Teaching labs and small research groups keep asking us for a compact horizontal gel tank for DNA with its own power supply, so nobody has to string leads to a separate box. Plan on 5,000 a year. They load 12 samples and a ladder in one row with a multichannel pipette (9 mm spacing) and want at least 95 mm of run. For quick checks they want three or more rows on one gel, with at least 20 mm for each. Gels are up to 5 mm thick and need at least 2 mm of buffer over them. A normal run should use no more than 250 mL, but some people will pour in a whole 500 mL bottle, and that must stay 10 mm below the rim. They want to watch the dye, and look at the finished gel on a UV box without sliding it off its carrier.

Output should cover 20 to 135 V, with 250 mA and 25 W available, and a timer. Mains is 100 to 240 V, 50/60 Hz, through an ordinary cord with an IEC C13 connector. Nobody may reach live buffer: lifting the lid has to cut both electrodes within the first 3 mm, whatever the software is doing. Buffer will drip on everything, gloves will be wet, and the electrodes give off hydrogen.

The wet part has to come away from the electrics by hand, with less than 30 N, to be rinsed with water and mild detergent. People will also pick up the whole unit by the tank, so the rest mustn't drop off. Each station has 270 x 200 mm of bench, and the storage shelves leave 80 mm of height. Keep it under 1.1 kg empty. It'll be used anywhere from a 4 °C cold room to a 35 °C classroom.

## Design

**What the samples and the bench fix**

Thirteen wells at 9 mm, each 5.6 mm wide, span 12 x 9 + 5.6 = 113.6 mm, so the gel is 125 mm wide. A length of 120 mm leaves room for the run. The hard cases are a 500 mL fill, a lid lifted with the power on, a unit carried by its tank, and full output in a warm room.

**Design decisions**

1. **The supply stands beside the tank.** Behind it, the 79 mm module and the 178 mm lid would need 257 mm of the 200 mm depth. Underneath, the transformer alone reaches 34 mm above the bench, which puts a 71 mm tank at about 105 mm, with mains under the buffer. Side by side, the unit is 243 mm wide.

2. **Buffer goes only where the gel needs it.** A flat-floored tank is simpler, but it would take about 395 mL more (122 x 151 x 21.5 mm). Instead the gel lies on a platform 24 mm above the bench, between two deep wells for the electrodes. A hollow pier narrows the channel from 151 to 131 mm, so less buffer and current pass beside the gel. Four stops hold the gel tray endways with 0.4 mm at each end, and their tops, at 35 mm, mark the working level. That fill is about 72 mL in the wells + 253 mL above the platform - 119 mL of tray and gel = 206 mL.

3. **The gel is cast, run and viewed in one tray.** It is acrylic without UV absorber; ordinary clear PC would block the UV. Four pairs of notches, 29 mm apart, hold the SAN combs. One comb makes only one row, so three go in the box. Two ears end 1.5 mm under the lid, and one stands at a finger bay in the pier.

4. **No wire crosses a seal.** Leading the platinum wire through the tank wall and gluing it would rest the seal on a 0.2 mm wire. Here each wire is soldered to a closed M4 dome nut inside a PC holder, and cast polyurethane buries nut and solder. A plug pin, screwed in from outside, draws the holder's seat against the wall. The 1.5 mm O-ring sits in a 1.15 mm groove: 0.35 / 1.5 = 23% squeeze. The wires lie 140 mm apart, in troughs below the platform, so 135 V gives 9.6 V/cm.

5. **The electrode pins are also the dock.** Captive leads would be the loose cables that the brief rules out. Two 4 mm gold-plated brass plugs slide into sprung phosphor bronze contacts. A 35 degree funnel leads each pin into a mouth 5.6 mm wide and 4.6 mm high; the extra width takes up error in the 140 mm spacing. When the tank is lifted, mouth and keel in each socket hood carry the module. With about 0.4 kg centred 51 mm from the nuts, each pin's M4 thread, 3.1 mm at its root, sees at most 2 N x 51 mm / 3.0 mm³ = 34 MPa in bending.

6. **The lid works two switches in series.** Electrode contacts in the lid would also break the circuit, but they would sit in the splashes and need leads back to the supply. Two fins on the lid press levers inside the module instead. The switches feed a two-pole relay directly, so firmware has no say. A lever is free after 21 mm x tan 7° = 2.6 mm of lift. Pulling the tank away frees it in about 5 mm, while the pins are still in their contacts.

7. **The supply is a flyback converter.** A mains-frequency transformer of this power weighs roughly 0.7 kg, which would break the mass limit. An E25 ferrite core does the job, rated for 18 to 150 V, 300 mA and 30 W. Its secondary uses triple-insulated wire.

8. **Drips get a way out.** The fins need open slots in the module's top. Below them, a bulkhead up to 0.3 mm from the ceiling encloses a drained bay, and the levers slope down towards their wet tips. Two bonded films close the top over keys, lamps and display. Air enters in front of the power board, so no opening lies beneath it, and leaves high at the rear. The slots there begin 5.5 mm below the top, and a plain wall would lead water straight into them. A ledge above all the rear openings therefore stands 5 mm out from the wall, so that drips fall clear of slots and inlet.

**How the pieces are made**

- Tank and lid: clear PC, injection moulded. They need even walls, 0.5 degrees of draft, and a platform and pier cored from below. Slides form the plug holes and the lid's fins.
- Tray and comb: moulded in acrylic and SAN. The tray is gated at a side wall, clear of the viewing floor.
- Holders: PC moulded in black and red; a side core forms the seat and its groove.
- Shell, base, hoods and run key cap: flame-retardant PC-ABS, moulded; the screw bosses of shell and base are cored. A slide forms the shell's rear openings and the ledge above them. The shrouds are flame-retardant PC.
- Plug pins: turned from hexagon brass bar and gold plated.
- Socket contacts: stamped from 0.7 mm phosphor bronze with 2.1 mm inside bends, then gold plated.
- Keypad: 0.254 mm PC film, printed, embossed hot and routed. Its clear polyester backing is die cut, as are the warning labels.
- Boards: FR4, etched, placed and soldered. The transformer's windings are wound onto its bought former.
- Bought: fused inlet, mains switch, microswitches, key switches, display, lamps, transformer core and former, platinum wire, nuts, O-rings, screws and feet.

**Order of assembly**

1. Screw the contacts and power board to the base, connect the output wires, then fit the hoods.
2. Solder switches, lamps and display to the control board, set on the run key cap, and screw the board into the shell.
3. Snap in inlet and mains switch; bond on backing, keypad and front label.
4. Connect the harnesses, close the shell onto the base with four screws, and add the feet.
5. Solder each wire to its nut on the bench, since a hot nut would sink into the PC. Put the cold nut in its holder, thread the wire, pour the potting and fit the O-ring.
6. Lower the holders into the tank, screw in the pins through their shrouds, and test for leaks.
7. Dock the tank, set in tray and comb, lower the lid, and test both interlock switches. Pack two more combs with the unit.

**Check against the brief**

- Samples and run: met; 13 wells at 9 mm and 110 mm of run.
- Several rows: met; the tray has four places, the shortest with 23 mm, and three combs go in the box.
- Buffer over the gel: met; 3.5 mm over a 5 mm gel.
- Normal fill: met; about 206 mL.
- 500 mL bottle: met; the level is about 48 mm, 20 mm below the rim.
- Viewing: met; clear tank and lid, UV-transmitting tray.
- Output: 18 to 150 V, 300 mA and 30 W by rating. The boards' circuits, lid relay included, aren't in the model yet, so 20 V, 135 V, 250 mA and 25 W are to be tested under load. At a 500 mL fill, with buffer of 1 mS/cm, the deep channel is about 450 ohm, so 30 W gives only √(30 x 450) = 116 V. 135 V there would take 135 / 450 = 0.3 A and 135² / 450 = 41 W, more than the 250 mA and 25 W asked for.
- Timer: to be tested; the control board counts the time.
- Mains: 100 to 240 V by design, through a C14 inlet; to be tested at both ends.
- Drips and wet gloves: missed at the mains switch; the rest is to be tested. The top is covered or drained, and a ledge shelters the rear wall, but the inlet, switch and air slots there aren't sealed. Drips off the ledge can still land on the raised end of the switch's rocker, which stands 0.9 mm further out, and on the cord's plug. The switch needs a rubber boot and, with the inlet's flange 1.1 mm away, more room around it. Boot, switch position and mains leads have to be worked out together.
- Lid cut-off: 2.6 mm by design for a level lift; to be tested on each unit, since only 0.4 mm is left for the spread of the bought levers. Missed if only the front or rear edge is lifted: that edge may rise up to 3.2 mm before a lever is free. Missed if only the edge far from the module is pried up: it can rise about 6 mm before the skirt wedges, with the power still on. The skirt then still covers some 28 mm of wall, so a finger can't get in. A thin tool could pass the vent slits, which are 2.8 mm wide at their narrowest; the 4 mm pin that safety tests use for openings above live parts can't. A lift-off hinge along the far edge must bar both tilts, with the skirt reworked for the swing, beside the module and below the hinge.
- Hydrogen: met; eight open slits above the electrodes let out the 3.4 mL/min of gas made at 300 mA. At 4% hydrogen, where it starts to burn, diffusion through their 22 cm² would carry off 0.7 cm²/s x 22 cm² x 0.04 / 1 cm = 0.6 mL/s, even over a path of 10 mm; only 0.04 mL/s is made.
- Docking under 30 N: to be tested with the latch; the estimated peak is 22 N without it.
- Lifting by the tank: missed; the estimated grip is 9 N against about 4 N of module. Carrying parts usually get a fourfold margin, here 16 N, so a latch that wet gloves can release must hold the module. Its place, catch and release have to be worked out.
- Size: met for the unit itself, 243 x 180 x 71 mm; missed with its cord, since a straight plug at the rear needs more than the 20 mm of bench left there. A C13 cord angled sideways, away from the switch, must come with the unit, its depth still to be checked.
- Mass: met; 0.94 kg empty, or 0.95 kg with all three combs.
- 4 to 35 °C: to be tested. The hottest diode is estimated at 132 °C at 30 W in a 40 °C room. How warm buffer and gel get in a long run, with up to 30 W going into them, has to be measured too.
- Washing: met for water and mild detergent. Ketones and strong alcohol craze PC.
- 5,000 a year: not shown yet. That means 10,000 holders to thread and pot, so their jigs and curing time have to be worked out.

One trade-off remains: a broken platinum wire means a new holder, because its ends are potted. The lid is an open fault, not a trade-off: until it's hinged, it has to be lifted level, because the deep skirt that guards the buffer also wedges.

**A lid that tilts over live buffer**

The model that follows has no hinge, latch or switch boot yet, and all three hold up its release. So do the boards' missing circuits and the check of the cord's depth.

design.py (build123d, millimetres) builds the pieces and their assembly, and ends with product, the parts list, where each made piece names the folder of its shop programs. Its other words: bodies: what moves as one, the first standing still; joins: how the copies of a body hold; joints: a tree, each at 0 in the pose drawn; after: joints that move first; holds_by: the pair that keeps a setting, or hand, or load; loose: taken away before the rest moves; stops: copies that meet at the end of a range; followers: pushed along until they touch; springs: their two ends; order: each copy with the way it comes from, and how far; show: about six seconds of the product at work; comes_out: pulls right out; along: threaded on before the wire is fixed; bends: pressed aside as the other moves; in_place: wound, tied or threaded where it sits; yearly: how many are made in a year; spec: the ratings, loads, sizes and flows of such a product; harnesses: wires and cables with their ends, holds and runs, cut to length; fills: oil, gas, sand, potting or vacuum in a vessel, not drawn. Part 1 of 2:

FILE: design.py
"""Horizontal gel electrophoresis tank, 500 mL, docked to its mains power module."""
from math import cos, radians, sin, tan

from build123d import *


DRAFT, WALL = 0.5, 2.5
LEAN = tan(radians(DRAFT))
TOP = 68  # tank rim and module top
SIDES = (1, -1)  # rear (black, minus) and front (red, plus)
STANDING, HANGING = (Align.CENTER, Align.CENTER, Align.MIN), (Align.CENTER, Align.CENTER, Align.MAX)

# Tank, sized at its rim
TANK_X, TANK_W, TANK_L, TANK_R = -82, 158, 173, 10.5
STEP_Z, STEP, STEP_ANGLE = 28, 0.5, 15  # sloped, so that the tray slides past it
PLATFORM_Z, PLATFORM_L = 24, 122
PIER_X = 55.5  # the pier narrows the channel to the tray's width
BAY_L, BAY_Z = 50, 50  # finger bay in the pier, above the level of 500 mL
STOP_W, STOP_T, STOP_LEAD, TRAY_PLAY, FILL_Z = 5, 2.1, 1, 0.2, 35  # the tray's end stops; their tops mark the working level
REST_W, REST_L, REST_H, REST_X, REST_Y = 14, 18, 1, (0, -62), 72.2  # the holders lie on these, so that rinse water passes under them
DIMPLE_D, DIMPLE = 10, 0.8  # sinks the gate's scar
PLUG_Y, PLUG_Z, PLUG_HOLE = 70, 20, 4.2
PAD_X, PAD_D = -3, 12  # flat seat of the shroud

# Lid
SKIRT, SKIRT_Z, LID_PLAY = 2, 34, 0.3
LID_TOP = TOP + WALL
SLIT_X, SLIT_Y, SLIT_L, SLIT_W, SLIT_PITCH, SLITS = 2.5, 63, 102, 3.2, 6, 4
FIN_Y, FIN_T, FIN_Z, FIN_H, FIN_END = 57, 2.4, 58.5, 9, 10.5
FIN_RAMP, FIN_LEAD, FIN_TAPER = 3.5, 0.6, 12
LABEL_T = 0.1
LID_LABEL, LID_LABEL_X = (20, 108, 3.5), -16
FRONT_LABEL, FRONT_LABEL_Z = (50, 29, 2), 30

# Electrode holder; its origin is on its underside, below the plug's axis
HOLDER_X, HOLDER_Z, HOLDER_L, HOLDER_R, HOLDER_T = -8.8, WALL + REST_H, 147, 6, 2
HOLDER_IN, HOLDER_OUT = 7.5, 12  # from the plug's axis
BAR_H, TROUGH = 14.5, 4
BLOCK_L, BLOCK_H = 17, 23.5
AXIS_H, WEB_H = PLUG_Z - HOLDER_Z, BAR_H - TROUGH
SEAT_D, SEAT_X = 12.4, PAD_X - WALL - STEP - (TOP - PLUG_Z) * LEAN  # bears on the tank's wall
SEAT = Pos(SEAT_X - HOLDER_X, 0, AXIS_H) * Rot(0, 90 + DRAFT, 0)
RING_BORE, CORD, GROOVE_W, GROOVE_DEPTH = 6.5, 1.5, 1.95, 1.15  # O-ring squeezed 23%, groove 79% full
NUT_AF, NUT_HEX, NUT_H, DOME_D, NUT_DEPTH = 7, 3.2, 8, 6.6, 4.8  # DIN 1587 M4
NUT_X = -HOLDER_T - AXIS_H * LEAN
NUT = Pos(NUT_X, 0, AXIS_H) * Rot(0, -90, 90)
WIRE_D, WIRE_HOLE, WIRE_HOLES_X = 0.2, 1.2, (-21, -142)

# 4 mm laboratory plug, 19 long; its shroud spans the gap between tank and module
PIN_D, PIN_L, PIN_AF, PIN_HEX = 4, 19, 7, 3
NOSE_L, NOSE_ANGLE, NOSE_R = 2.5, 15, 1
NOSE_D = PIN_D - 2 * NOSE_L * tan(radians(NOSE_ANGLE))
THREAD_D, THREAD_PITCH, THREAD_L, THREAD_CHAMFER, STUD_L = 4, 0.7, 6, 0.5, 13.5
SHROUD_D, SHROUD_L, SHROUD_T = 15, 7.5, 1.5  # its bore takes a 7 mm nut driver
PIN_X = PAD_X + SHROUD_T

# Gel tray and comb; wells at the 9 mm pitch of multichannel pipettes
GEL_W, GEL_L, TRAY_H, TRAY_X = 125, 120, 20, -92  # tray
NOTCH_Y, NOTCH_PITCH, NOTCH_Z, NOTCHES = 50, 29, 14, 4
EAR_Y, EAR_L, EAR_H = NOTCH_Y - 1.5 * NOTCH_PITCH, 22, 42.5  # grips that end just under the lid
COMB_T, COMB_H, TOOTH_T, TOOTH_W, WELL_PITCH, WELLS, WELL_FLOOR = 2, 12, 1, 5.6, 9, 13, 1  # comb

# Module shell, sized at its lower rim; x = 0 is the dock face
MOD_W, MOD_L, RIM_Z, DOCK_R, CORNER_R, EDGE_R = 79, 171, 1, 4.5, 13, 1.5
CEILING = TOP - WALL
SLOT_W, SLOT_END, SLOT_Z = 3.2, 12, FIN_Z - 1.5
LIP_T, LIP_H = 1, 2  # drip lip under each slot
ARCH_W = SHROUD_D + 1.6
PANEL_X, PANEL_W, PANEL_L, PANEL_R = 46, 54, 157, 6
FILM = 0.254  # stock 0.010 inch film
EMBOSS, KEY_R, KEY_PITCH, KEY_TRAVEL = 0.8, 2.5, 14, 0.3
BACKING = 0.2
PANEL_Z = TOP - FILM
BACKING_Z = PANEL_Z - BACKING
KEYS = [(i * KEY_PITCH, 23.5, 13, 14.5) for i in (-1, 0, 1)] + [(0, -55, 42.5, 16)]  # set, minus, plus, run
KEY_HOLES = [(x, y, w - 2, l - 2) for x, y, w, l in KEYS]
CAP_T, CAP_PLAY, SOCKET_D, SOCKET_BORE, SOCKET_H, SOCKET_X = 2, 0.3, 5.2, 3, 2, 12  # rigid cap under the run key
LAMPS = [(i * KEY_PITCH, 46.5) for i in (-1, 0, 1)] + [(0, -41)]  # volt, mA, time, run
LAMP_D, FILM_GAP, PANEL_PLAY = 3, 0.2, 0.5  # room under the film and round lamps and display
WINDOW_Y, WINDOW_W, WINDOW_L, WINDOW_R = 58.5, 41, 15, 1
GLASS_W, GLASS_L, GLASS_T = 45, 17, 5.5
INLET_X, INLET_Z, INLET_W, INLET_H = 47, 35, 27, 31
ROCKER_X, ROCKER_Z, ROCKER_W, ROCKER_H, ROCKER_TILT = 23, 42, 19, 12.8, 12  # stands on end
LUG_T, LUG_W, LUG_L, INLET_DEPTH, ROCKER_DEPTH = 0.8, 4.8, 6, 18, 11
INLET_LUGS = {"L": (-7, 6), "N": (7, -3), "PE": (0, -9)}
ROCKER_LUGS = {"1": (4, 0), "2": (-4, 0)}
VENT_W, VENT_PITCH, VENT_Z = 2, 5, 58.5
DRIP_X, DRIP_Z, DRIP_W, DRIP_L, DRIP_T = 38, 63, 54, 4.5, 1.5  # ledge above the rear openings

# Toggle of the bought mains switch; its origin is the rocker's pivot
PADDLE_L, PADDLE_Z, STEM_D, STEM_Z, TOGGLE_PLAY = 15, -1.5, 4.6, -6.5, 0.1
LEDGE_Z = PADDLE_Z * cos(radians(ROCKER_TILT)) - PADDLE_L / 2 * sin(radians(ROCKER_TILT))  # stops the rocker both ways
BLADE_L, BLADE_W, BLADE_T, BLADE_TILT, BLADE_EAR, BLADE_SPAN = 10.5, 4.8, 0.5, 10, 1.2, 7.2
CHAMBER_L, CHAMBER_W, CHAMBER_Z, FULCRUM_Z, LAND_L = 12, 5.4, -9.8, -8.5, 1.6
LAND_X = ROCKER_LUGS["1"][0]
LAND_H = FULCRUM_Z - CHAMBER_Z - (LAND_X + LAND_L / 2) * tan(radians(BLADE_TILT))  # stops the blade both ways
PLUNGER_D = 3
PLUNGER_Z = (FULCRUM_Z * cos(radians(BLADE_TILT)) + BLADE_T + PLUNGER_D / 2) / cos(radians(ROCKER_TILT + BLADE_TILT))  # centre of its nose
SPRING_WIRE, SPRING_D, SPRING_L, SPRING_Z = 0.4, 2.9, 6, -3.8  # free length 9.3, 8.5 active coils

# Base and screws
BASE_Z, BASE_PLAY, RIB, CHEEK = 3, 0.25, 1.8, 1.3
FLOOR = BASE_Z + WALL
BOSS_D, PILOT_D, SCREW_HOLE = 6.5, 2.3, 3.2
PILLAR_D, PILLAR_BORE, PILLAR_Z = 10.5, 6.7, 44
PILLARS = [(x, s * y) for x, y in ((9, 42), (68, 75)) for s in SIDES]
FEET = [(x, s * y) for x, y in ((13, 74), (66, 60)) for s in SIDES]
CLIP_X, CLIP_Y, CLIP_Z, CLIP_W, CLIP_SLOT = 16.6, (-8, 44), 30, 5.2, 2  # grips the 2.35 return wire

# Socket hood; its origin is on the base, below the plug's axis, in the face that stops the shroud
HOOD_X, HOOD_W, HOOD_T, HOOD_PLAY = PAD_X + SHROUD_L, 15.8, 1.5, 0.15
HOOD_SCREW_X, HOOD_SEAT_H, HOOD_AXIS_H = 40.8, 7.5, PLUG_Z - FLOOR
HOOD_STEPS = [(26.5, 25.5), (36.5, 13.5), (46, HOOD_SEAT_H + HOOD_T)]  # length and height over the leaves, their screw and its own boss
MOUTH_W, MOUTH_H, MOUTH_L, FUNNEL_L, FUNNEL_ANGLE = 5.6, 4.6, 3.6, 3, 35
KEEL_L, WIRE_SLIT_X, WIRE_SLIT_W, WIRE_SLIT_H = 14.5, 17.5, 4, 22.8

# Bulkhead round the wet bay under the fin slots
BULKHEAD_X, BULKHEAD_Y, BULKHEAD_Z, BULKHEAD_T = 13, PLUG_Y - HOOD_W / 2 - HOOD_PLAY, CEILING - 0.3, 2.3
LEVER_NOTCH = 5

# Socket contact; its origin is on the plug's axis, on the inside of its back
CONTACT_X, STRIP, BEND_R, BACK_W, LEAF_W, LEAF_ANGLE = 26, 0.7, 2.1, 6, 6, 110
FLARE_L, FLARE_ANGLE, GRIP = 2.5, 48, 0.7  # drawn free; the pin spreads each leaf by GRIP, with 8 N
TAB_W, TAB_H, TAB_HOLE, SEAT_Z, FOOT_W, FOOT_X, FOOT_L = 5, 9, 1.6, 13.8, 9.6, 8.5, 8
TOE_IN = radians(LEAF_ANGLE - 90)
LEAF_L = (BACK_W / 2 + BEND_R * cos(TOE_IN) - (BEND_R + STRIP) * (1 - cos(TOE_IN)) - PIN_D / 2 + GRIP) / sin(TOE_IN)

# Boards and what stands on them
PCB_T, PCB_R = 1.6, 3
POWER_X, POWER_W, POWER_L, POWER_Z = 47.5, 56, 123, 13
POWER_HOLES = [(x, s * 57.5) for x in (24, 71) for s in SIDES]
CONTROL_X, CONTROL_W, CONTROL_L = 45, 58, 141
CONTROL_HOLES = [(20.5, 47), (69, 38), (PANEL_X, 8), (PANEL_X - 20, -65), (PANEL_X + 20, -65)]
KEY_SWITCH_H = 15
CONTROL_TOP = PANEL_Z + EMBOSS - FILM_GAP - KEY_SWITCH_H
LID_SWITCH_X, LEVER_W, LEVER_T, LEVER_FREE = 23, 3.6, 0.3, 7
LEVER_L, CRANK_L, CRANK = 12.5, 11.5, 15  # the cranked end falls toward its tip, pressed or free
PIVOT_X = 5
CRANK_DROP = (LID_SWITCH_X + PIVOT_X - LEVER_L - FIN_END + FIN_RAMP) * tan(radians(CRANK))
PIVOT = (PIVOT_X, 0, FIN_Z + CRANK_DROP - LEVER_T / 2 - CONTROL_TOP)
*KEY_PLACES, RUN_PLACE = [(PANEL_X + x, y) for x, y, w, l in KEYS]
RUN_PLACES = [(PANEL_X + s * SOCKET_X, RUN_PLACE[1]) for s in SIDES]
LAMP_PLACES = [(PANEL_X + x, y) for x, y in LAMPS]
LID_SWITCH_PLACES = [(LID_SWITCH_X, s * FIN_Y) for s in SIDES]
LINK = {"+5V": "red", "GND": "black", "ISET": "blue", "IMON": "violet", "VSET": "yellow", "VMON": "orange", "LID": "white", "RUN": "grey"}  # between the boards
LEAD_D, LEAD_HOLE, LEAD_L = 0.7, 1, 3
KEY_LEADS = [(x, y) for y in (2.25, -2.25) for x in (-3.25, 3.25)]
LAMP_LEADS = [(-1.27, 0), (1.27, 0)]
LID_LEADS = [(i * 5.08, 0) for i in (1, 0, -1)]  # common, open, closed
DISPLAY_LEADS = [((i - 2.5) * 2.54, 6.5) for i in range(6)]

# Flyback transformer on a standard E25/13/7 core, its axis along y
COIL_X, COIL_Y, COIL_H = 62.2, -12, 11
CORE_W, CORE_L, CORE_T, CORE_WINDOW, CORE_GAP = 25, 12.5, 7.2, 17.8, 0.5
TUBE, FLANGE, COIL_L = 9.2, 17, 15.6
WINDINGS = {"Primary": (TUBE, 10.3), "Secondary": (10.3, 14.3), "Outer primary": (14.3, 15.4), "Bias": (15.4, 16.4)}  # across the flats, inside and outside
COIL_LEADS = [(s * i * 5.08, s * 10.16) for s in SIDES for i in range(-2, 3)]


def pier(inset, width):
    """The pier with its finger bay or, inset by a wall, its hollow."""
    with BuildPart(mode=Mode.PRIVATE) as block:
        with BuildSketch() as plan:
            with Locations((PIER_X + inset, 0)):
                Rectangle(width, PLATFORM_L - 2 * inset, align=(Align.MIN, Align.CENTER))
            if inset:
                fillet(plan.vertices(), 1.5)
        extrude(amount=TOP - inset, taper=DRAFT)
        with BuildSketch(Plane.XY.offset(TOP)):
            Rectangle(2 * TANK_W, BAY_L + 2 * inset)
        extrude(amount=BAY_Z - inset - TOP, taper=3, mode=Mode.SUBTRACT)
    return block.part


def make_tank():
    """One moulding: two wells; platform and pier are hollow from below."""
    foot_w = TANK_W - 2 * TOP * LEAN
    step_in = WALL + STEP + (TOP - STEP_Z) * LEAN
    stop_x = (GEL_W + STOP_W) / 2
    with BuildPart() as stop:
        with BuildSketch():
            Rectangle(STOP_W, STOP_T, align=(Align.CENTER, Align.MIN))
        extrude(amount=FILL_Z, taper=DRAFT)
        top = stop.faces().sort_by(Axis.Z)[-1]
        chamfer(top.edges().sort_by(Axis.Y)[0], STOP_LEAD, 4 * STOP_LEAD, reference=top)
    with BuildPart() as room:
        with BuildSketch(Plane.XY.offset(STEP_Z)) as waist:
            RectangleRounded(TANK_W - 2 * step_in, TANK_L - 2 * step_in, TANK_R - step_in)
        extrude(amount=WALL - STEP_Z, taper=DRAFT)
        extrude(waist.sketch, TOP - STEP_Z, taper=-STEP_ANGLE)
        with BuildSketch(Plane.XY.offset(TOP)):
            RectangleRounded(TANK_W - 2 * WALL, TANK_L - 2 * WALL, TANK_R - WALL)
        extrude(amount=-TOP, taper=DRAFT, mode=Mode.INTERSECT)
        with BuildSketch():
            Rectangle(TANK_W + 10, PLATFORM_L)
        extrude(amount=PLATFORM_Z, taper=DRAFT, mode=Mode.SUBTRACT)
        add(pier(0, TANK_W), mode=Mode.SUBTRACT)
        fillet(room.edges().group_by(Axis.Z)[0], 0.8)
    with BuildPart() as tank:
        with BuildSketch(Plane.XY.offset(TOP)):
            RectangleRounded(TANK_W, TANK_L, TANK_R)
        extrude(amount=-TOP, taper=DRAFT)
        fillet(tank.edges().group_by(Axis.Z)[0], 1)
        add(room.part, mode=Mode.SUBTRACT)
        with Locations((TRAY_X - TANK_X, 0)), PolarLocations(0, 2), Locations(*[(s * stop_x, GEL_L / 2 + TRAY_PLAY) for s in SIDES]):
            add(stop.part)
        with Locations(*[(x, s * REST_Y, WALL) for x in REST_X for s in SIDES]):
            Box(REST_W, REST_L, REST_H, align=STANDING)
        with BuildSketch():
            RectangleRounded(foot_w - 2 * WALL, PLATFORM_L - 2 * WALL, 1.5)
        extrude(amount=PLATFORM_Z - WALL, taper=DRAFT, mode=Mode.SUBTRACT)
        add(pier(WALL, foot_w / 2 - PIER_X - 2 * WALL), mode=Mode.SUBTRACT)
        with Locations((0, PLUG_Y)):
            Hole(DIMPLE_D / 2, DIMPLE)
        with Locations(*[Plane.YZ.offset(PAD_X - TANK_X) * Pos(s * PLUG_Y, PLUG_Z) for s in SIDES]):
            Cylinder(PAD_D / 2, 1, align=HANGING)
            Hole(PLUG_HOLE / 2, 2 * WALL)
    return tank.part


def make_lid():
    """Deep skirt, vent slits over both electrodes, and two fins that work the lid switches."""
    grow = LID_PLAY + (TOP - SKIRT_Z) * LEAN
    root, tip = TANK_W / 2 + LID_PLAY + SKIRT / 2, FIN_END - TANK_X
    with BuildPart() as lid:
        with BuildSketch(Plane.XY.offset(SKIRT_Z)):
            RectangleRounded(TANK_W + 2 * (grow + SKIRT), TANK_L + 2 * (grow + SKIRT), TANK_R + grow + SKIRT)
        extrude(amount=LID_TOP - SKIRT_Z, taper=DRAFT)
        fillet(lid.edges().group_by(Axis.Z)[-1], 2.5)
        with BuildSketch(Plane.XY.offset(SKIRT_Z)):
            RectangleRounded(TANK_W + 2 * grow, TANK_L + 2 * grow, TANK_R + grow)
        extrude(amount=TOP - SKIRT_Z, taper=DRAFT, mode=Mode.SUBTRACT)
        chamfer(lid.faces().sort_by(Axis.Z)[0].inner_wires()[0].edges(), 0.8)
        with BuildSketch(Plane.XY.offset(LID_TOP)):
            with Locations(*[(SLIT_X, s * SLIT_Y) for s in SIDES]), GridLocations(0, SLIT_PITCH, 1, SLITS):
                SlotOverall(SLIT_L, SLIT_W)
        extrude(amount=-WALL, taper=5, mode=Mode.SUBTRACT)
        with BuildSketch(Plane.YZ.offset(root)) as fins:
            with Locations(*[(s * FIN_Y, FIN_Z + FIN_H / 2) for s in SIDES]):
                Rectangle(FIN_T, FIN_H)
            chamfer(fins.vertices().group_by(Axis.Y)[0], FIN_LEAD)
        extrude(amount=tip - root, taper=DRAFT)
        with BuildSketch():  # pointed tips find the slots
            with Locations(*[(tip, s * FIN_Y) for s in SIDES]):
                Rectangle(2 * FIN_RAMP, 2 * FIN_T)
                Trapezoid(FIN_T, FIN_RAMP, 90 - FIN_TAPER, rotation=-90, align=(Align.CENTER, Align.MAX), mode=Mode.SUBTRACT)
        extrude(amount=TOP, mode=Mode.SUBTRACT)
        with BuildSketch(Plane.XZ):  # the ramp rides onto the lever when the tank is docked with its lid on
            Polygon((tip - FIN_RAMP, FIN_Z), (tip, FIN_Z), (tip, FIN_Z + FIN_RAMP), align=None)
        extrude(amount=TANK_L / 2, both=True, mode=Mode.SUBTRACT)
    return lid.part


def make_label(size):
    with BuildPart() as label:
        with BuildSketch():
            RectangleRounded(*size)
        extrude(amount=LABEL_T)
    return label.part


def make_lid_label():
    return make_label(LID_LABEL)


def make_front_label():
    return make_label(FRONT_LABEL)


def holder_plan(side, length, inset=0):
    """Outline of bar or block; the outer corners follow the tank's."""
    with BuildSketch() as plan:
        with Locations((-length / 2, side * (HOLDER_OUT - HOLDER_IN) / 2)):
            Rectangle(length - 2 * inset, HOLDER_IN + HOLDER_OUT - 2 * inset)
        outer = plan.vertices().group_by(Axis.Y)[-1 if side > 0 else 0].sort_by(Axis.X)
        fillet(outer if length == HOLDER_L else outer[-1], HOLDER_R - inset)
    return plan.sketch


def holder_hollow(side):
    """The underside of bar and block, and the two holes that the wire is threaded through"""
    bar, block = (holder_plan(side, length, HOLDER_T) for length in (HOLDER_L, BLOCK_L))
    with BuildPart() as hollow:
        extrude(bar, WEB_H - HOLDER_T, taper=DRAFT)
        extrude(block, BLOCK_H - HOLDER_T, taper=DRAFT)
        with Locations(*[(x, 0) for x in WIRE_HOLES_X]):
            Cylinder(WIRE_HOLE / 2, WEB_H, align=STANDING)
    return hollow.part


def make_holder(side):
    """A bar whose trough guards the wire, and a block whose seat the plug pin draws hard against the tank's wall."""
    bar, block, hollow = holder_plan(side, HOLDER_L), holder_plan(side, BLOCK_L), holder_hollow(side)
    trough = split(holder_plan(side, HOLDER_L, HOLDER_T), Plane.YZ.offset(-BLOCK_L), Keep.BOTTOM)
    with BuildPart() as holder:
        extrude(bar, BAR_H, taper=DRAFT)
        extrude(block, BLOCK_H, taper=DRAFT)
        extrude(trough.moved(Pos(Z=BAR_H)), -TROUGH, taper=DRAFT, mode=Mode.SUBTRACT)
        add(hollow, mode=Mode.SUBTRACT)
        with Locations(SEAT):
            Cylinder(SEAT_D / 2, SEAT_X - HOLDER_X + 1, align=HANGING)
        with BuildSketch(SEAT):
            Circle(RING_BORE / 2 + GROOVE_W)
            Circle(RING_BORE / 2, mode=Mode.SUBTRACT)
        extrude(amount=-GROOVE_DEPTH, mode=Mode.SUBTRACT)
        with Locations(Plane.YZ * Pos(0, AXIS_H)):
            Hole(PLUG_HOLE / 2, 2 * HOLDER_T)
    return holder.part


def make_black_holder():
    return make_holder(1)


def make_red_holder():
    return make_holder(-1)


def make_wire():
    """Platinum wire: soldered to the nut, up through the bar, along the trough and down again. Both ends lie in the potting."""
    near, far = WIRE_HOLES_X
    flat, under, over = AXIS_H - NUT_AF / 2 - WIRE_D / 3, WEB_H - 2 * HOLDER_T, WEB_H + 0.5
    with BuildPart() as wire:
        with BuildLine(Plane.XZ) as path:
            FilletPolyline((NUT_X - 0.5, flat), (NUT_X - NUT_H, flat), (NUT_X - NUT_H, under), (near, under), (near, over),
                           (far, over), (far, under), (far + 4, under), radius=0.5)
        with BuildSketch(Plane.YZ.offset(NUT_X - 0.5)):
            with Locations((0, flat)):
                Circle(WIRE_D / 2)
        sweep(path=path.line)
    return wire.part


def nut_blank():
    with BuildPart() as blank:
        with BuildSketch():
            RegularPolygon(NUT_AF / 2, 6, major_radius=False)
        extrude(amount=NUT_HEX)
        Cylinder(DOME_D / 2, NUT_H, align=STANDING)
        fillet(blank.edges().group_by(Axis.Z)[-1], DOME_D / 2 - 0.2)
    return blank.part


def make_nut():
    blank = nut_blank()
    with BuildPart() as nut:
        add(blank)
        Hole(THREAD_D / 2, NUT_DEPTH)
    return nut.part


def make_potting(side):
    """Fills the upturned holder: it buries nut and solder, holds the wire, and leaves no pocket for old buffer"""
    hollow, nut, wire = holder_hollow(side), nut_blank(), make_wire()
    with BuildPart() as potting:
        add(hollow)
        with Locations(NUT, Pos(X=1) * NUT):
            add(nut, mode=Mode.SUBTRACT)
        add(wire, mode=Mode.SUBTRACT)
    return potting.part


def make_black_potting():
    return make_potting(1)


def make_red_potting():
    return make_potting(-1)


def make_ring():
    with BuildPart() as ring:
        Torus((RING_BORE + CORD) / 2, CORD / 2)
    return ring.part


def make_pin():
    """From z = 0 up: hexagon and 4 mm plug. Down: an M4 stud, plain where it passes the walls."""
    tip = PIN_HEX + PIN_L
    with BuildPart() as pin:
        with BuildSketch(Plane.XZ) as half:
            with BuildLine():
                Polyline((0, -STUD_L), (PIN_D / 2, -STUD_L), (PIN_D / 2, tip - NOSE_L), (NOSE_D / 2, tip), (0, tip), close=True)
            make_face()
            fillet(half.vertices().group_by(Axis.Y)[-1].sort_by(Axis.X)[-1], NOSE_R)
            chamfer(half.vertices().group_by(Axis.Y)[0].sort_by(Axis.X)[-1], THREAD_CHAMFER)
        revolve(axis=Axis.Z)
        with BuildSketch():
            RegularPolygon(PIN_AF / 2, 6, major_radius=False)
        extrude(amount=PIN_HEX)
    return pin.part


def make_shroud():
    with BuildPart() as shroud:
        with BuildSketch(Plane.XY.offset(SHROUD_L)):
            Circle(SHROUD_D / 2)
        extrude(amount=-SHROUD_L, taper=1)
        with BuildSketch(Plane.XY.offset(SHROUD_L)):
            Circle(SHROUD_D / 2 - SHROUD_T)
        extrude(amount=SHROUD_T - SHROUD_L, taper=1, mode=Mode.SUBTRACT)
        fillet(shroud.edges(Select.LAST).group_by(Axis.Z)[0], 0.5)
        Hole(PLUG_HOLE / 2)
    return shroud.part


def make_tray():
    """UV-transmitting; its open ends are taped while the gel is cast. Either ear can stand at the pier's finger bay."""
    with BuildPart() as tray:
        Box(GEL_W + 2 * WALL, GEL_L, WALL, align=STANDING)
        for y, length, height in ((0, GEL_L, TRAY_H), (EAR_Y, EAR_L, EAR_H)):
            with BuildSketch(Plane.XY.offset(WALL)):
                with Locations((0, y)), GridLocations(GEL_W + WALL, 0, 2, 1):
                    Rectangle(WALL, length)
            extrude(amount=height - WALL, taper=DRAFT)
            fillet(tray.edges().group_by(Axis.Z)[-1].filter_by(Axis.X), 4)
        with BuildSketch(Plane.XY.offset(TRAY_H)):
            with Locations(*[(0, NOTCH_Y - i * NOTCH_PITCH) for i in range(NOTCHES)]):
                Rectangle(GEL_W + 4 * WALL, COMB_T + 0.4)
        extrude(amount=NOTCH_Z - TRAY_H, taper=1, mode=Mode.SUBTRACT)
    return tray.part


def make_comb():
    """Lies flat as moulded; its shoulders, on y = 0, rest in the tray's notches."""
    with BuildPart() as comb:
        with BuildSketch() as spine:
            Rectangle(GEL_W + 2 * WALL, COMB_H, align=(Align.CENTER, Align.MIN))
            fillet(spine.vertices().group_by(Axis.Y)[-1], 4)
            Rectangle(GEL_W - 0.6, 4)
        extrude(amount=COMB_T)
        with BuildSketch():
            with GridLocations(WELL_PITCH, 0, WELLS, 1):
                Rectangle(TOOTH_W, NOTCH_Z - WALL - WELL_FLOOR, align=(Align.CENTER, Align.MAX))
        extrude(amount=TOOTH_T)
    return comb.part


def module_plan(inset=0):
    with BuildSketch() as plan:
        with Locations((MOD_W / 2, 0)):
            Rectangle(MOD_W - 2 * inset, MOD_L - 2 * inset)
        dock, far = plan.vertices().group_by(Axis.X)
        fillet(dock, DOCK_R - inset)
        fillet(plan.vertices().group_by(Axis.X)[-1], CORNER_R - inset)
    return plan.sketch


def fin_slots():
    with BuildPart() as slots:
        with BuildSketch(Plane.XY.offset(TOP)):
            with Locations(*[(0, s * FIN_Y) for s in SIDES]):
                Rectangle(2 * SLOT_END, SLOT_W)
        extrude(amount=SLOT_Z - TOP, taper=DRAFT)
    return slots.part


def plug_arches():
    with BuildPart() as arches:
        with BuildSketch(Plane.YZ) as arch:
            with Locations(*[(s * PLUG_Y, 0) for s in SIDES]):
                Trapezoid(ARCH_W + 1, PLUG_Z + ARCH_W / 2, 88.5, align=(Align.CENTER, Align.MIN))
            fillet(arch.vertices().group_by(Axis.Y)[-1], ARCH_W / 2 - 0.5)
        extrude(amount=2 * WALL, both=True)
    return arches.part


def on_rear(x, z):
    """A place on the leaning rear wall: local z points out, local y down."""
    return Pos(x, MOD_L / 2 - (z - RIM_Z) * LEAN, z) * Rot(DRAFT - 90, 0, 0)


def rear_openings(reach=WALL + 1):
    with BuildPart() as openings:
        with BuildSketch(Plane.XZ.offset(WALL + 1 - MOD_L / 2)):
            with Locations((INLET_X, INLET_Z)):
                Rectangle(INLET_W + 0.3, INLET_H + 0.3)
            with Locations((ROCKER_X, ROCKER_Z)):
                Rectangle(ROCKER_H + 0.3, ROCKER_W + 0.3)
            with Locations((MOD_W / 2, VENT_Z)), GridLocations(VENT_PITCH, 0, 9, 1):
                SlotOverall(8, VENT_W, rotation=90)
        extrude(amount=-reach)
    return openings.part


def add_key_holes(mode):
    for x, y, w, l in KEY_HOLES:
        with Locations((x, y)):
            RectangleRounded(w, l, KEY_R, mode=mode)


def make_shell():
    outside, inside, cuts = module_plan(), module_plan(WALL), (fin_slots(), plug_arches(), rear_openings())
    with BuildPart() as shell:
        extrude(outside.moved(Pos(Z=RIM_Z)), TOP - RIM_Z, taper=DRAFT)
        fillet(shell.edges().group_by(Axis.Z)[-1], EDGE_R)
        extrude(inside.moved(Pos(Z=RIM_Z)), CEILING - RIM_Z, taper=DRAFT, mode=Mode.SUBTRACT)
        fillet(shell.edges(Select.LAST).group_by(Axis.Z)[-1], 0.8)
        for places, end in ((PILLARS, PILLAR_Z), (CONTROL_HOLES, CONTROL_TOP)):  # cored bosses
            with BuildSketch(Plane.XY.offset(CEILING)):
                with Locations(*places):
                    Circle(BOSS_D / 2)
            extrude(amount=end - CEILING, taper=DRAFT)
            with BuildSketch(Plane.XY.offset(end)):
                with Locations(*places):
                    Circle(PILOT_D / 2)
            extrude(amount=CEILING - end, taper=DRAFT, mode=Mode.SUBTRACT)
        with BuildSketch(Plane.XY.offset(TOP)):
            with Locations((PANEL_X, 0)):
                RectangleRounded(PANEL_W + 0.6, PANEL_L + 0.6, PANEL_R + 0.3)
        extrude(amount=BACKING_Z - TOP, mode=Mode.SUBTRACT)
        with BuildSketch(Plane.XY.offset(TOP).shift_origin((PANEL_X, 0, TOP))):  # openings under the keypad
            with Locations((0, WINDOW_Y)):
                RectangleRounded(GLASS_W + 2 * PANEL_PLAY, GLASS_L + 2 * PANEL_PLAY, 0.5)
            with Locations(*LAMPS):
                Circle(LAMP_D / 2 + PANEL_PLAY)
            add_key_holes(Mode.ADD)
        extrude(amount=-WALL, mode=Mode.SUBTRACT)
        with BuildSketch(Plane.XY.offset(CEILING)):
            with Locations(*[(WALL, s * FIN_Y) for s in SIDES]):
                Rectangle(SLOT_END + LIP_T - WALL, SLOT_W + 2 * LIP_T, align=(Align.MIN, Align.CENTER))
        extrude(amount=-LIP_H)
        with BuildSketch(Plane.YZ.offset(DRIP_X)):  # drip ledge; its level underside lets the rear slide out
            Polygon((MOD_L / 2 - WALL / 2, DRIP_Z), (MOD_L / 2 + DRIP_L, DRIP_Z), (MOD_L / 2 + DRIP_L, DRIP_Z + 1),
                    (MOD_L / 2 - WALL / 2, DRIP_Z + DRIP_T), align=None)
        extrude(amount=DRIP_W / 2, both=True)
        add(cuts, mode=Mode.SUBTRACT)
    return shell.part


def make_base():
    """Carries the power board and the contacts. A bulkhead up to the ceiling shuts off the drained bay under the fin slots."""
    plate = module_plan(WALL + BASE_PLAY)
    seats = [(CONTACT_X + FOOT_X, s * PLUG_Y) for s in SIDES]
    hoods = [(HOOD_X + HOOD_SCREW_X, s * PLUG_Y) for s in SIDES]
    edge = WALL + 2 * BASE_PLAY
    with BuildPart() as base:
        extrude(plate.moved(Pos(Z=BASE_Z)), WALL)
        with BuildSketch(Plane.XY.offset(FLOOR)):
            with Locations(*PILLARS):
                Circle(PILLAR_D / 2)
        extrude(amount=PILLAR_Z - FLOOR, taper=DRAFT)
        with BuildSketch(Plane.XY.offset(BASE_Z)):
            with Locations(*PILLARS):
                Circle(PILLAR_BORE / 2)
        extrude(amount=PILLAR_Z - WALL - BASE_Z, taper=DRAFT, mode=Mode.SUBTRACT)
        with Locations(*[(x, y, PILLAR_Z) for x, y in PILLARS]):
            Hole(SCREW_HOLE / 2, WALL)
        for places, top in ((POWER_HOLES, POWER_Z), (seats, SEAT_Z), (hoods, FLOOR + HOOD_SEAT_H)):
            with BuildSketch(Plane.XY.offset(FLOOR)):
                with Locations(*places):
                    Circle(BOSS_D / 2)
            extrude(amount=top - FLOOR, taper=DRAFT)
            with BuildSketch(Plane.XY.offset(top)):
                with Locations(*places):
                    Circle(PILOT_D / 2)
            extrude(amount=FLOOR - 1 - top, taper=DRAFT, mode=Mode.SUBTRACT)
        with BuildSketch(Plane.XY.offset(FLOOR)):  # cheeks that keep each contact from turning
            with Locations(*seats), GridLocations(0, FOOT_W + CHEEK + 0.1, 1, 2):
                Rectangle(FOOT_L - 2, CHEEK)
            with Locations(*[(HOOD_X + RIB, s * (PLUG_Y + HOOD_W / 2 + HOOD_PLAY + RIB)) for s in SIDES]):  # these and the bulkhead centre the hoods
                Rectangle(RIB, 2 * RIB)
        extrude(amount=SEAT_Z + 1.5 - FLOOR, taper=DRAFT)
        with BuildSketch(Plane.XY.offset(FLOOR)):
            with Locations((edge, 0)):
                Rectangle(BULKHEAD_X + BULKHEAD_T - edge, 2 * BULKHEAD_Y, align=(Align.MIN, Align.CENTER))
                Rectangle(BULKHEAD_X - edge, 2 * (BULKHEAD_Y - BULKHEAD_T), align=(Align.MIN, Align.CENTER), mode=Mode.SUBTRACT)
        extrude(amount=BULKHEAD_Z - FLOOR, taper=DRAFT)
        with BuildSketch(Plane.XY.offset(BULKHEAD_Z)):
            with Locations(*[(BULKHEAD_X, s * FIN_Y) for s in SIDES]):
                Rectangle(3 * BULKHEAD_T, LEVER_NOTCH)
        extrude(amount=FIN_Z - BULKHEAD_Z, taper=DRAFT, mode=Mode.SUBTRACT)
        clips = [(CLIP_X, y) for y in CLIP_Y]
        with BuildSketch(Plane.XY.offset(FLOOR)):  # forks that hold the return wire off the power board
            with Locations(*clips):
                Rectangle(CLIP_W, RIB)
        extrude(amount=CLIP_Z + 3 - FLOOR, taper=DRAFT)
        with BuildSketch(Plane.XY.offset(CLIP_Z - CLIP_SLOT / 2)):
            with Locations(*clips):
                Rectangle(CLIP_SLOT, 2 * RIB)
        extrude(amount=5, taper=-DRAFT, mode=Mode.SUBTRACT)
        with BuildSketch(Plane.XY.offset(BASE_Z)):  # drains of the wet bay, and air inlets in front of the power board
            with Locations(*[((edge + BULKHEAD_X) / 2, y) for y in (-54, 0, 54)]), GridLocations(0, VENT_PITCH, 1, 2):
                SlotOverall(7, VENT_W)
            with Locations((56.5, -72.5)), GridLocations(2 * VENT_W, 0, 3, 1):
                SlotOverall(15, VENT_W, rotation=90)
        extrude(amount=WALL, mode=Mode.SUBTRACT)
    return base.part


def hood_mouth():
    """A funnel leads the pin in; the mouth is wider than high, for the tolerance of the plugs' spacing."""
    with BuildPart() as mouth:
        with BuildSketch(Plane.YZ.offset(FUNNEL_L)) as throat:
            with Locations((0, HOOD_AXIS_H)):
                SlotOverall(MOUTH_W, MOUTH_H)
        extrude(amount=MOUTH_L - FUNNEL_L + 0.5)
        extrude(throat.sketch, -FUNNEL_L - 0.5, taper=-FUNNEL_ANGLE)
    return mouth.part


def hood_body(inset=0, face=0):
    with BuildPart() as body:
        for length, height in HOOD_STEPS:
            with BuildSketch():
                with Locations((length - inset, 0)):
                    Rectangle(length - inset - face, HOOD_W - 2 * inset, align=(Align.MAX, Align.CENTER))
            extrude(amount=height - inset, taper=DRAFT)
    return body.part


def make_hood():
    """Shuts a contact in. Mouth and keel hold the pin level and carry the module when the tank is lifted; a latch must still keep it from sliding off."""
    outside, inside, mouth = hood_body(face=(SHROUD_D / 2 - HOOD_AXIS_H) * LEAN), hood_body(HOOD_T, MOUTH_L), hood_mouth()
    roof = HOOD_STEPS[0][1] - HOOD_T
    with BuildPart() as hood:
        add(outside)
        add([inside, mouth], mode=Mode.SUBTRACT)
        with BuildSketch(Plane.XY.offset(roof)):
            with Locations((MOUTH_L, 0)):
                Rectangle(KEEL_L - MOUTH_L, HOOD_T, align=(Align.MIN, Align.CENTER))
        extrude(amount=HOOD_AXIS_H + MOUTH_H / 2 + 0.05 - roof, taper=DRAFT)
        with BuildSketch():
            with Locations((WIRE_SLIT_X, 0)):
                Rectangle(WIRE_SLIT_W, 2 * HOOD_W)
        extrude(amount=WIRE_SLIT_H, taper=DRAFT, mode=Mode.SUBTRACT)
        with Locations((HOOD_SCREW_X, 0, HOOD_SEAT_H)):
            Hole(SCREW_HOLE / 2, 2 * HOOD_T)
    return hood.part


def make_contact():
    """Two flared leaves grip the plug pin; a foot takes the screw and a tab the wire."""
    mid, drop = BEND_R + STRIP / 2, PLUG_Z - SEAT_Z
    with BuildPart() as contact:
        with BuildSketch(Plane.XY.offset(-LEAF_W / 2)):
            with BuildLine():
                back = Line((STRIP / 2, 0), (STRIP / 2, BACK_W / 2))
                root = JernArc(back @ 1, back % 1, mid, LEAF_ANGLE)
                leaf = Line(root @ 1, root @ 1 + root % 1 * LEAF_L)
                throat = JernArc(leaf @ 1, leaf % 1, mid, -FLARE_ANGLE)
                Line(throat @ 1, throat @ 1 + throat % 1 * FLARE_L)
            trace(line_width=STRIP)
            mirror(about=Plane.XZ)
        extrude(amount=LEAF_W)
        with BuildSketch(Plane.XZ):
            with BuildLine():
                FilletPolyline((STRIP / 2, TAB_H), (STRIP / 2, STRIP / 2 - drop), (FOOT_X, STRIP / 2 - drop), radius=mid)
            trace(line_width=STRIP)
        extrude(amount=TAB_W / 2, both=True)
        with BuildSketch(Plane.XY.offset(-drop)):
            with Locations((FOOT_X, 0)):
                RectangleRounded(FOOT_L, FOOT_W, 1)
        extrude(amount=STRIP)
        with Locations((FOOT_X, 0, -drop)):
            Hole(SCREW_HOLE / 2, 2 * STRIP)
        with Locations(Plane.YZ * Pos(0, TAB_H - TAB_W / 2)):
            Hole(TAB_HOLE / 2, 2 * STRIP)
    return contact.part


def keypad_skin(z):
    """All that lies under one face of the keypad film, with its four embossed keys."""
    with BuildPart() as skin:
        with Locations((0, 0, z - 5)):
            Box(PANEL_W + 20, PANEL_L + 20, 5, align=STANDING)
        with BuildSketch(Plane.XY.offset(z)):
            for x, y, w, l in KEYS:
                with Locations((x, y)):
                    RectangleRounded(w, l, KEY_R)
        extrude(amount=EMBOSS, taper=35)
    return skin.part


def make_keypad():
    upper, lower = keypad_skin(FILM), keypad_skin(0)
    with BuildPart() as keypad:
        with BuildSketch():
            RectangleRounded(PANEL_W, PANEL_L, PANEL_R)
            with Locations((0, WINDOW_Y)):  # the clear backing closes these windows
                RectangleRounded(WINDOW_W, WINDOW_L, WINDOW_R, mode=Mode.SUBTRACT)
            with Locations(*LAMPS):
                Circle(LAMP_D / 2, mode=Mode.SUBTRACT)
        extrude(amount=FILM + EMBOSS)
        add(upper, mode=Mode.INTERSECT)
        add(lower, mode=Mode.SUBTRACT)
    return keypad.part


def make_keypad_backing():
    """Clear film, bonded all over between keypad and shell. It is open only under the keys, where the keypad is closed."""
    with BuildPart() as backing:
        with BuildSketch():
            RectangleRounded(PANEL_W, PANEL_L, PANEL_R)
            add_key_holes(Mode.SUBTRACT)
        extrude(amount=BACKING)
    return backing.part


def make_run_cap():
    """Carries a press anywhere on the wide key to one or both of its switches."""
    width, length = KEY_HOLES[-1][2:]
    with BuildPart() as cap:
        with BuildSketch():
            RectangleRounded(width - 2 * CAP_PLAY, length - 2 * CAP_PLAY, KEY_R)
        extrude(amount=CAP_T)
        with BuildSketch():
            with GridLocations(2 * SOCKET_X, 0, 2, 1):
                Circle(SOCKET_D / 2)
                Circle(SOCKET_BORE / 2, mode=Mode.SUBTRACT)
        extrude(amount=-SOCKET_H)
    return cap.part


def make_board(x, width, length, screws, parts):
    with BuildPart() as board:
        with BuildSketch():
            with Locations((x, 0)):
                RectangleRounded(width, length, PCB_R)
            with Locations(*screws):
                Circle(SCREW_HOLE / 2, mode=Mode.SUBTRACT)
            for places, leads in parts:
                with Locations(*places), Locations(*leads):
                    Circle(LEAD_HOLE / 2, mode=Mode.SUBTRACT)
        extrude(amount=PCB_T)
    return board.part


def make_control_board():
    parts = [(KEY_PLACES + RUN_PLACES, KEY_LEADS), (LAMP_PLACES, LAMP_LEADS), (LID_SWITCH_PLACES, LID_LEADS), ([(PANEL_X, WINDOW_Y)], DISPLAY_LEADS)]
    return make_board(CONTROL_X, CONTROL_W, CONTROL_L, CONTROL_HOLES, parts)


def make_power_board():
    return make_board(POWER_X, POWER_W, POWER_L, POWER_HOLES, [([(COIL_X, COIL_Y)], COIL_LEADS)])


def add_leads(leads):
    with Locations(*leads):
        Cylinder(LEAD_D / 2, LEAD_L, align=HANGING)


def make_key_switch():
    with BuildPart() as switch:
        Box(6, 6, 3.5, align=STANDING)
        with GridLocations(6, 4.5, 2, 2):
            Box(1.4, 0.8, 1.5, align=STANDING)
        with Locations((0, 0, 3.5)):
            Hole(1.8, 1 + KEY_TRAVEL)
        add_leads(KEY_LEADS)
    return switch.part


def make_key_plunger(height):
    with BuildPart() as plunger:
        with Locations((0, 0, 2.5)):
            Cone(1.75, 1.25, height - 2.5, align=STANDING)
        fillet(plunger.edges().group_by(Axis.Z)[-1], 0.6)
    return plunger.part


def make_lid_switch():
    with BuildPart() as switch:
        Box(12.8, 5.8, 6.3, align=STANDING)
        with Locations((PIVOT_X, 0, 6.3)), GridLocations(0, 4.8, 1, 2):
            Box(2.4, 1, 1.8, align=STANDING)
        with Locations(Location(PIVOT, (90, 0, 0))):
            Hole(0.45, 3)
        add_leads(LID_LEADS)
    return switch.part


def make_lid_lever():
    with BuildPart() as lever:
        with BuildSketch(Plane.XZ):
            with BuildLine():
                FilletPolyline((0, 0), (-LEVER_L, 0), (-LEVER_L - CRANK_L * cos(radians(CRANK)), -CRANK_L * sin(radians(CRANK))), radius=1)
            trace(line_width=LEVER_T)
        extrude(amount=LEVER_W / 2, both=True)
        Cylinder(0.4, 5.8, rotation=(90, 0, 0))
    return lever.part


def make_lamp():
    """A 3 mm LED on its spacer."""
    height = BACKING_Z - FILM_GAP - CONTROL_TOP
    with BuildPart() as lamp:
        Cylinder(2, height - 5, align=STANDING)
        Cylinder(LAMP_D / 2, height, align=STANDING)
        fillet(lamp.edges().group_by(Axis.Z)[-1], 1.2)
        add_leads(LAMP_LEADS)
    return lamp.part


def make_display():
    """LCD glass and backlight on a pin header and two stands."""
    stand = BACKING_Z - FILM_GAP - CONTROL_TOP - GLASS_T
    with BuildPart() as display:
        with BuildSketch(Plane.XY.offset(stand)):
            RectangleRounded(GLASS_W, GLASS_L, 0.5)
        extrude(amount=GLASS_T)
        with Locations((0, DISPLAY_LEADS[0][1])):
            Box(6 * 2.54, 2.5, stand, align=STANDING)
        with Locations((-14, -5), (14, -5)):
            Cylinder(1.5, stand, align=STANDING)
        add_leads(DISPLAY_LEADS)
    return display.part


def make_former():
    with BuildPart() as former:
        with BuildSketch(Plane.XZ):
            with Locations((0, COIL_H)):
                RectangleRounded(TUBE, TUBE, 1)
        extrude(amount=COIL_L / 2, both=True)
        with Locations((0, 0, COIL_H)), GridLocations(0, COIL_L + 0.8, 1, 2):
            Box(FLANGE, 0.8, FLANGE)
        with GridLocations(0, COIL_L + 4.4, 1, 2):
            Box(24, 4.4, COIL_H - CORE_T / 2, align=STANDING)
        with Locations((0, 0, COIL_H + 0.1)):
            Box(CORE_T + 0.2, 2 * CORE_L, CORE_T + 0.2, mode=Mode.SUBTRACT)
        add_leads(COIL_LEADS)
    return former.part


def make_core():
    """One E; its centre leg is ground short for the air gap."""
    with BuildPart() as core:
        with BuildSketch():
            Rectangle(CORE_W, CORE_L, align=(Align.CENTER, Align.MIN))
            Rectangle(CORE_WINDOW, CORE_WINDOW, mode=Mode.SUBTRACT)
            with Locations((0, CORE_GAP / 2)):
                Rectangle(CORE_T, CORE_WINDOW / 2, align=(Align.CENTER, Align.MIN))
        extrude(amount=CORE_T / 2, both=True)
    return core.part


def make_winding(name):
    inside, outside = WINDINGS[name]
    with BuildPart() as winding:
        with BuildSketch():
            RectangleRounded(outside, outside, 1 + (outside - TUBE) / 2)
            RectangleRounded(inside, inside, 1 + (inside - TUBE) / 2, mode=Mode.SUBTRACT)
        extrude(amount=COIL_L / 2, both=True)
    return winding.part


def panel_body(width, height, depth, tabs=()):
    """Flange, body, two snap barbs and 4.8 x 0.8 tabs of a unit that snaps into the rear wall."""
    with BuildPart() as body:
        with BuildSketch():
            RectangleRounded(width + 3, height + 3, 1.5)
        extrude(amount=2)
        Box(width, height, depth, align=HANGING)
        with BuildSketch(Plane.XZ):
            Polygon((0, -WALL - 5), (width / 2, -WALL - 5), (width / 2 + 0.7, -WALL), (0, -WALL), align=None)
            mirror(about=Plane.YZ)
        extrude(amount=3, both=True)
        for x, y in tabs:
            with Locations((x, y, -depth)):
                Box(LUG_T, LUG_W, LUG_L, align=HANGING)
    return body.part


def make_inlet():
    """IEC 60320 C14: pins 4 x 2, 14 apart, the earth pin 4 off and longer; the fuse drawer lies below."""
    body = panel_body(INLET_W, INLET_H, INLET_DEPTH, INLET_LUGS.values())
    with BuildPart() as inlet:
        add(body)
        with BuildSketch(Plane.XY.offset(2)) as mouth:
            with Locations((0, -5.5)):
                Rectangle(24.4, 16.4)
            chamfer(mouth.vertices().group_by(Axis.Y)[0], 4.5)
        extrude(amount=-17, mode=Mode.SUBTRACT)
        for x, y, length in ((-7, -3.5, 12), (7, -3.5, 12), (0, -7.5, 15)):
            with Locations((x, y, -15)):
                Box(2, 4, length, align=STANDING)
        with Locations((0, 10, 2)):
            Box(24, 9, 0.8, align=STANDING)
    return inlet.part


def make_mains_switch():
    body = panel_body(ROCKER_W, ROCKER_H, ROCKER_DEPTH)
    with BuildPart() as switch:
        add(body)
        with Locations((0, 0, LEDGE_Z)):
            Box(ROCKER_W - 2, ROCKER_H - 2.4, ROCKER_DEPTH, align=STANDING, mode=Mode.SUBTRACT)
        with BuildSketch(Plane.XY.offset(CHAMBER_Z)):
            Rectangle(CHAMBER_L, CHAMBER_W)
            Rectangle(BLADE_EAR + 0.4, BLADE_SPAN + 0.4)
        extrude(amount=ROCKER_DEPTH, mode=Mode.SUBTRACT)
        with Locations(*ROCKER_LUGS.values()):
            Box(LUG_T, LUG_W, ROCKER_DEPTH, align=HANGING, mode=Mode.SUBTRACT)
        Cylinder(1.05, ROCKER_H, rotation=(90, 0, 0), mode=Mode.SUBTRACT)
    return switch.part


def make_fixed_contact():
    """A tab through the switch's floor, with a land for the blade."""
    with BuildPart() as contact:
        with Locations((LAND_X, 0, CHAMBER_Z)):
            Box(LUG_T, LUG_W, ROCKER_DEPTH + LUG_L + CHAMBER_Z, align=HANGING)
            Box(LAND_L, LUG_W, LAND_H, align=STANDING)
    return contact.part


def make_fulcrum_contact():
    """The other tab; its land runs on to the edge that the blade rocks on."""
    tab = make_fixed_contact()
    with BuildPart() as contact:
        add(tab, rotation=(0, 0, 180))
        with BuildSketch(Plane.XZ):
            Polygon((-1, CHAMBER_Z), (1, CHAMBER_Z), (0, FULCRUM_Z), align=None)
            with Locations((0, CHAMBER_Z)):
                Rectangle(LAND_X, LAND_H, align=(Align.MAX, Align.MIN))
        extrude(amount=LUG_W / 2, both=True)
    return contact.part

def make_rocker():
    with BuildPart() as rocker:
        with BuildSketch(Plane.XZ):
            Polygon((-PADDLE_L / 2, PADDLE_Z), (PADDLE_L / 2, PADDLE_Z), (7, 4.5), (0, 3.3), (-7, 4.5), align=None)
        extrude(amount=ROCKER_H / 2 - 1.4, both=True)
        Cylinder(1, ROCKER_H - 0.4, rotation=(90, 0, 0))
        with Locations((0, 0, STEM_Z)):
            Cylinder(STEM_D / 2, -STEM_Z, align=STANDING)
            Cylinder((PLUNGER_D + TOGGLE_PLAY) / 2, SPRING_Z + SPRING_L - STEM_Z, align=STANDING, mode=Mode.SUBTRACT)
    return rocker.part


def make_rocker_spring():
    with BuildPart() as spring:
        Cylinder(SPRING_D / 2, SPRING_L, align=STANDING)
        Hole(SPRING_D / 2 - SPRING_WIRE)
    return spring.part


def make_rocker_plunger():
    """Its greased nose climbs the tilted blade, and throws it over at the fulcrum."""
    with BuildPart() as plunger:
        Cylinder(PLUNGER_D / 2, SPRING_Z - PLUNGER_Z, align=STANDING)
        Sphere(PLUNGER_D / 2)
    return plunger.part


def make_contact_blade():
    """A see-saw on the fulcrum; its ears lie in slots of the housing."""
    with BuildPart() as blade:
        with BuildSketch():
            Rectangle(BLADE_L, BLADE_W)
            Rectangle(BLADE_EAR, BLADE_SPAN)
        extrude(amount=BLADE_T)
    return blade.part


def make_screw():
    """Thread-forming pan head screw 2.9 x 9.5."""
    with BuildPart() as screw:
        Cylinder(2.75, 2.4, align=STANDING)
        fillet(screw.edges().group_by(Axis.Z)[-1], 1)
        with Locations((0, 0, -7.2)):
            Cylinder(1.45, 7.2, align=STANDING)
            Cone(0.3, 1.45, 2.3, align=HANGING)
        with Locations((0, 0, 2.4)), PolarLocations(0, 2, angular_range=180):
            Box(3, 0.7, 2.4, mode=Mode.SUBTRACT)
    return screw.part


def make_foot():
    with BuildPart() as foot:
        Cone(4.2, 5, BASE_Z, align=HANGING)
    return foot.part


def on_plug(x, side):
    return Pos(x, side * PLUG_Y, PLUG_Z) * Rot(0, 90, 0)


def in_well(side):
    return Pos(HOLDER_X, side * PLUG_Y, HOLDER_Z)


COIL = Pos(COIL_X, COIL_Y, POWER_Z + PCB_T)
COIL_AXIS = COIL * Pos(Z=COIL_H)
INLET, ROCKER = on_rear(INLET_X, INLET_Z), on_rear(ROCKER_X, ROCKER_Z) * Rot(Z=90)
ROCKER_OFF = ROCKER * Rot(0, ROCKER_TILT, 0)

if __name__ == "__main__":
    screw, shroud, lamp = make_screw(), make_shroud(), make_lamp()
    assembly = Compound(children=[
        Location((0, 0, 0)) * make_base(),  # Base-1
        Location((0, 0, 0)) * make_shell(),  # Shell-1
        Location((PANEL_X, 0, BACKING_Z)) * make_keypad_backing(),  # Keypad backing-1
        Location((PANEL_X, 0, PANEL_Z)) * make_keypad(),  # Keypad-1
        Location((MOD_W / 2, (FRONT_LABEL_Z - RIM_Z) * LEAN - MOD_L / 2, FRONT_LABEL_Z), (90 - DRAFT, 0, 0)) * make_front_label(),  # Front label-1
        *[Pos(x, y, BASE_Z) * make_foot() for x, y in FEET],  # Foot
        *[Pos(CONTACT_X, s * PLUG_Y, PLUG_Z) * make_contact() for s in SIDES],  # Socket contact
        *[Pos(HOOD_X, s * PLUG_Y, FLOOR) * make_hood() for s in SIDES],  # Socket hood
        Location((0, 0, POWER_Z)) * make_power_board(),  # Power board-1
        COIL * make_former(),  # Coil former-1
        COIL_AXIS * Rot(90, 0, 0) * make_winding("Primary"),  # Primary winding-1
        COIL_AXIS * Rot(90, 0, 0) * make_winding("Secondary"),  # Secondary winding-1
        COIL_AXIS * Rot(90, 0, 0) * make_winding("Outer primary"),  # Outer primary winding-1
        COIL_AXIS * Rot(90, 0, 0) * make_winding("Bias"),  # Bias winding-1
        *[COIL_AXIS * Rot(0, 0, turn) * make_core() for turn in (0, 180)],  # Ferrite core
        Location((0, 0, CONTROL_TOP - PCB_T)) * make_control_board(),  # Control board-1
        Location((PANEL_X, WINDOW_Y, CONTROL_TOP)) * make_display(),  # Display-1
        *[Pos(x, y, CONTROL_TOP) * lamp for x, y in LAMP_PLACES[:3]],  # Mode lamp
        Location((*LAMP_PLACES[3], CONTROL_TOP)) * lamp,  # Run lamp-1
        *[Pos(x, y, CONTROL_TOP) * make_key_switch() for x, y in KEY_PLACES],  # Key switch
        *[Pos(x, y, CONTROL_TOP) * make_key_plunger(KEY_SWITCH_H) for x, y in KEY_PLACES],  # Key plunger
        *[Pos(x, y, CONTROL_TOP) * make_key_switch() for x, y in RUN_PLACES],  # Run switch
        *[Pos(x, y, CONTROL_TOP) * make_key_plunger(KEY_SWITCH_H - CAP_T) for x, y in RUN_PLACES],  # Run plunger
        Location((*RUN_PLACE, CONTROL_TOP + KEY_SWITCH_H - CAP_T)) * make_run_cap(),  # Run key cap-1
        *[Pos(x, y, CONTROL_TOP) * make_lid_switch() for x, y in LID_SWITCH_PLACES],  # Lid switch
        *[Pos(x, y, CONTROL_TOP) * Pos(PIVOT) * make_lid_lever() for x, y in LID_SWITCH_PLACES],  # Lid switch lever
        INLET * make_inlet(),  # Mains inlet-1
        ROCKER * make_mains_switch(),  # Mains switch-1
        ROCKER * make_fixed_contact(),  # Fixed contact-1
        ROCKER * make_fulcrum_contact(),  # Fulcrum contact-1
        ROCKER_OFF * make_rocker(),  # Rocker-1
        ROCKER_OFF * Pos(Z=SPRING_Z) * make_rocker_spring(),  # Rocker spring-1
        ROCKER_OFF * Pos(Z=PLUNGER_Z) * make_rocker_plunger(),  # Rocker plunger-1
        ROCKER * Pos(Z=FULCRUM_Z) * Rot(0, -BLADE_TILT, 0) * make_contact_blade(),  # Contact blade-1
        *[Pos(x, y, POWER_Z + PCB_T) * screw for x, y in POWER_HOLES],  # Screw
        *[Pos(CONTACT_X + FOOT_X, s * PLUG_Y, SEAT_Z + STRIP) * screw for s in SIDES],  # Screw
        *[Pos(HOOD_X + HOOD_SCREW_X, s * PLUG_Y, FLOOR + HOOD_SEAT_H + HOOD_T) * screw for s in SIDES],  # Screw
        *[Location((x, y, CONTROL_TOP - PCB_T), (180, 0, 0)) * screw for x, y in CONTROL_HOLES],  # Screw
        *[Location((x, y, PILLAR_Z - WALL), (180, 0, 0)) * screw for x, y in PILLARS],  # Screw
        Location((TANK_X, 0, 0)) * make_tank(),  # Tank-1
        in_well(1) * make_black_holder(),  # Black holder-1
        in_well(-1) * make_red_holder(),  # Red holder-1
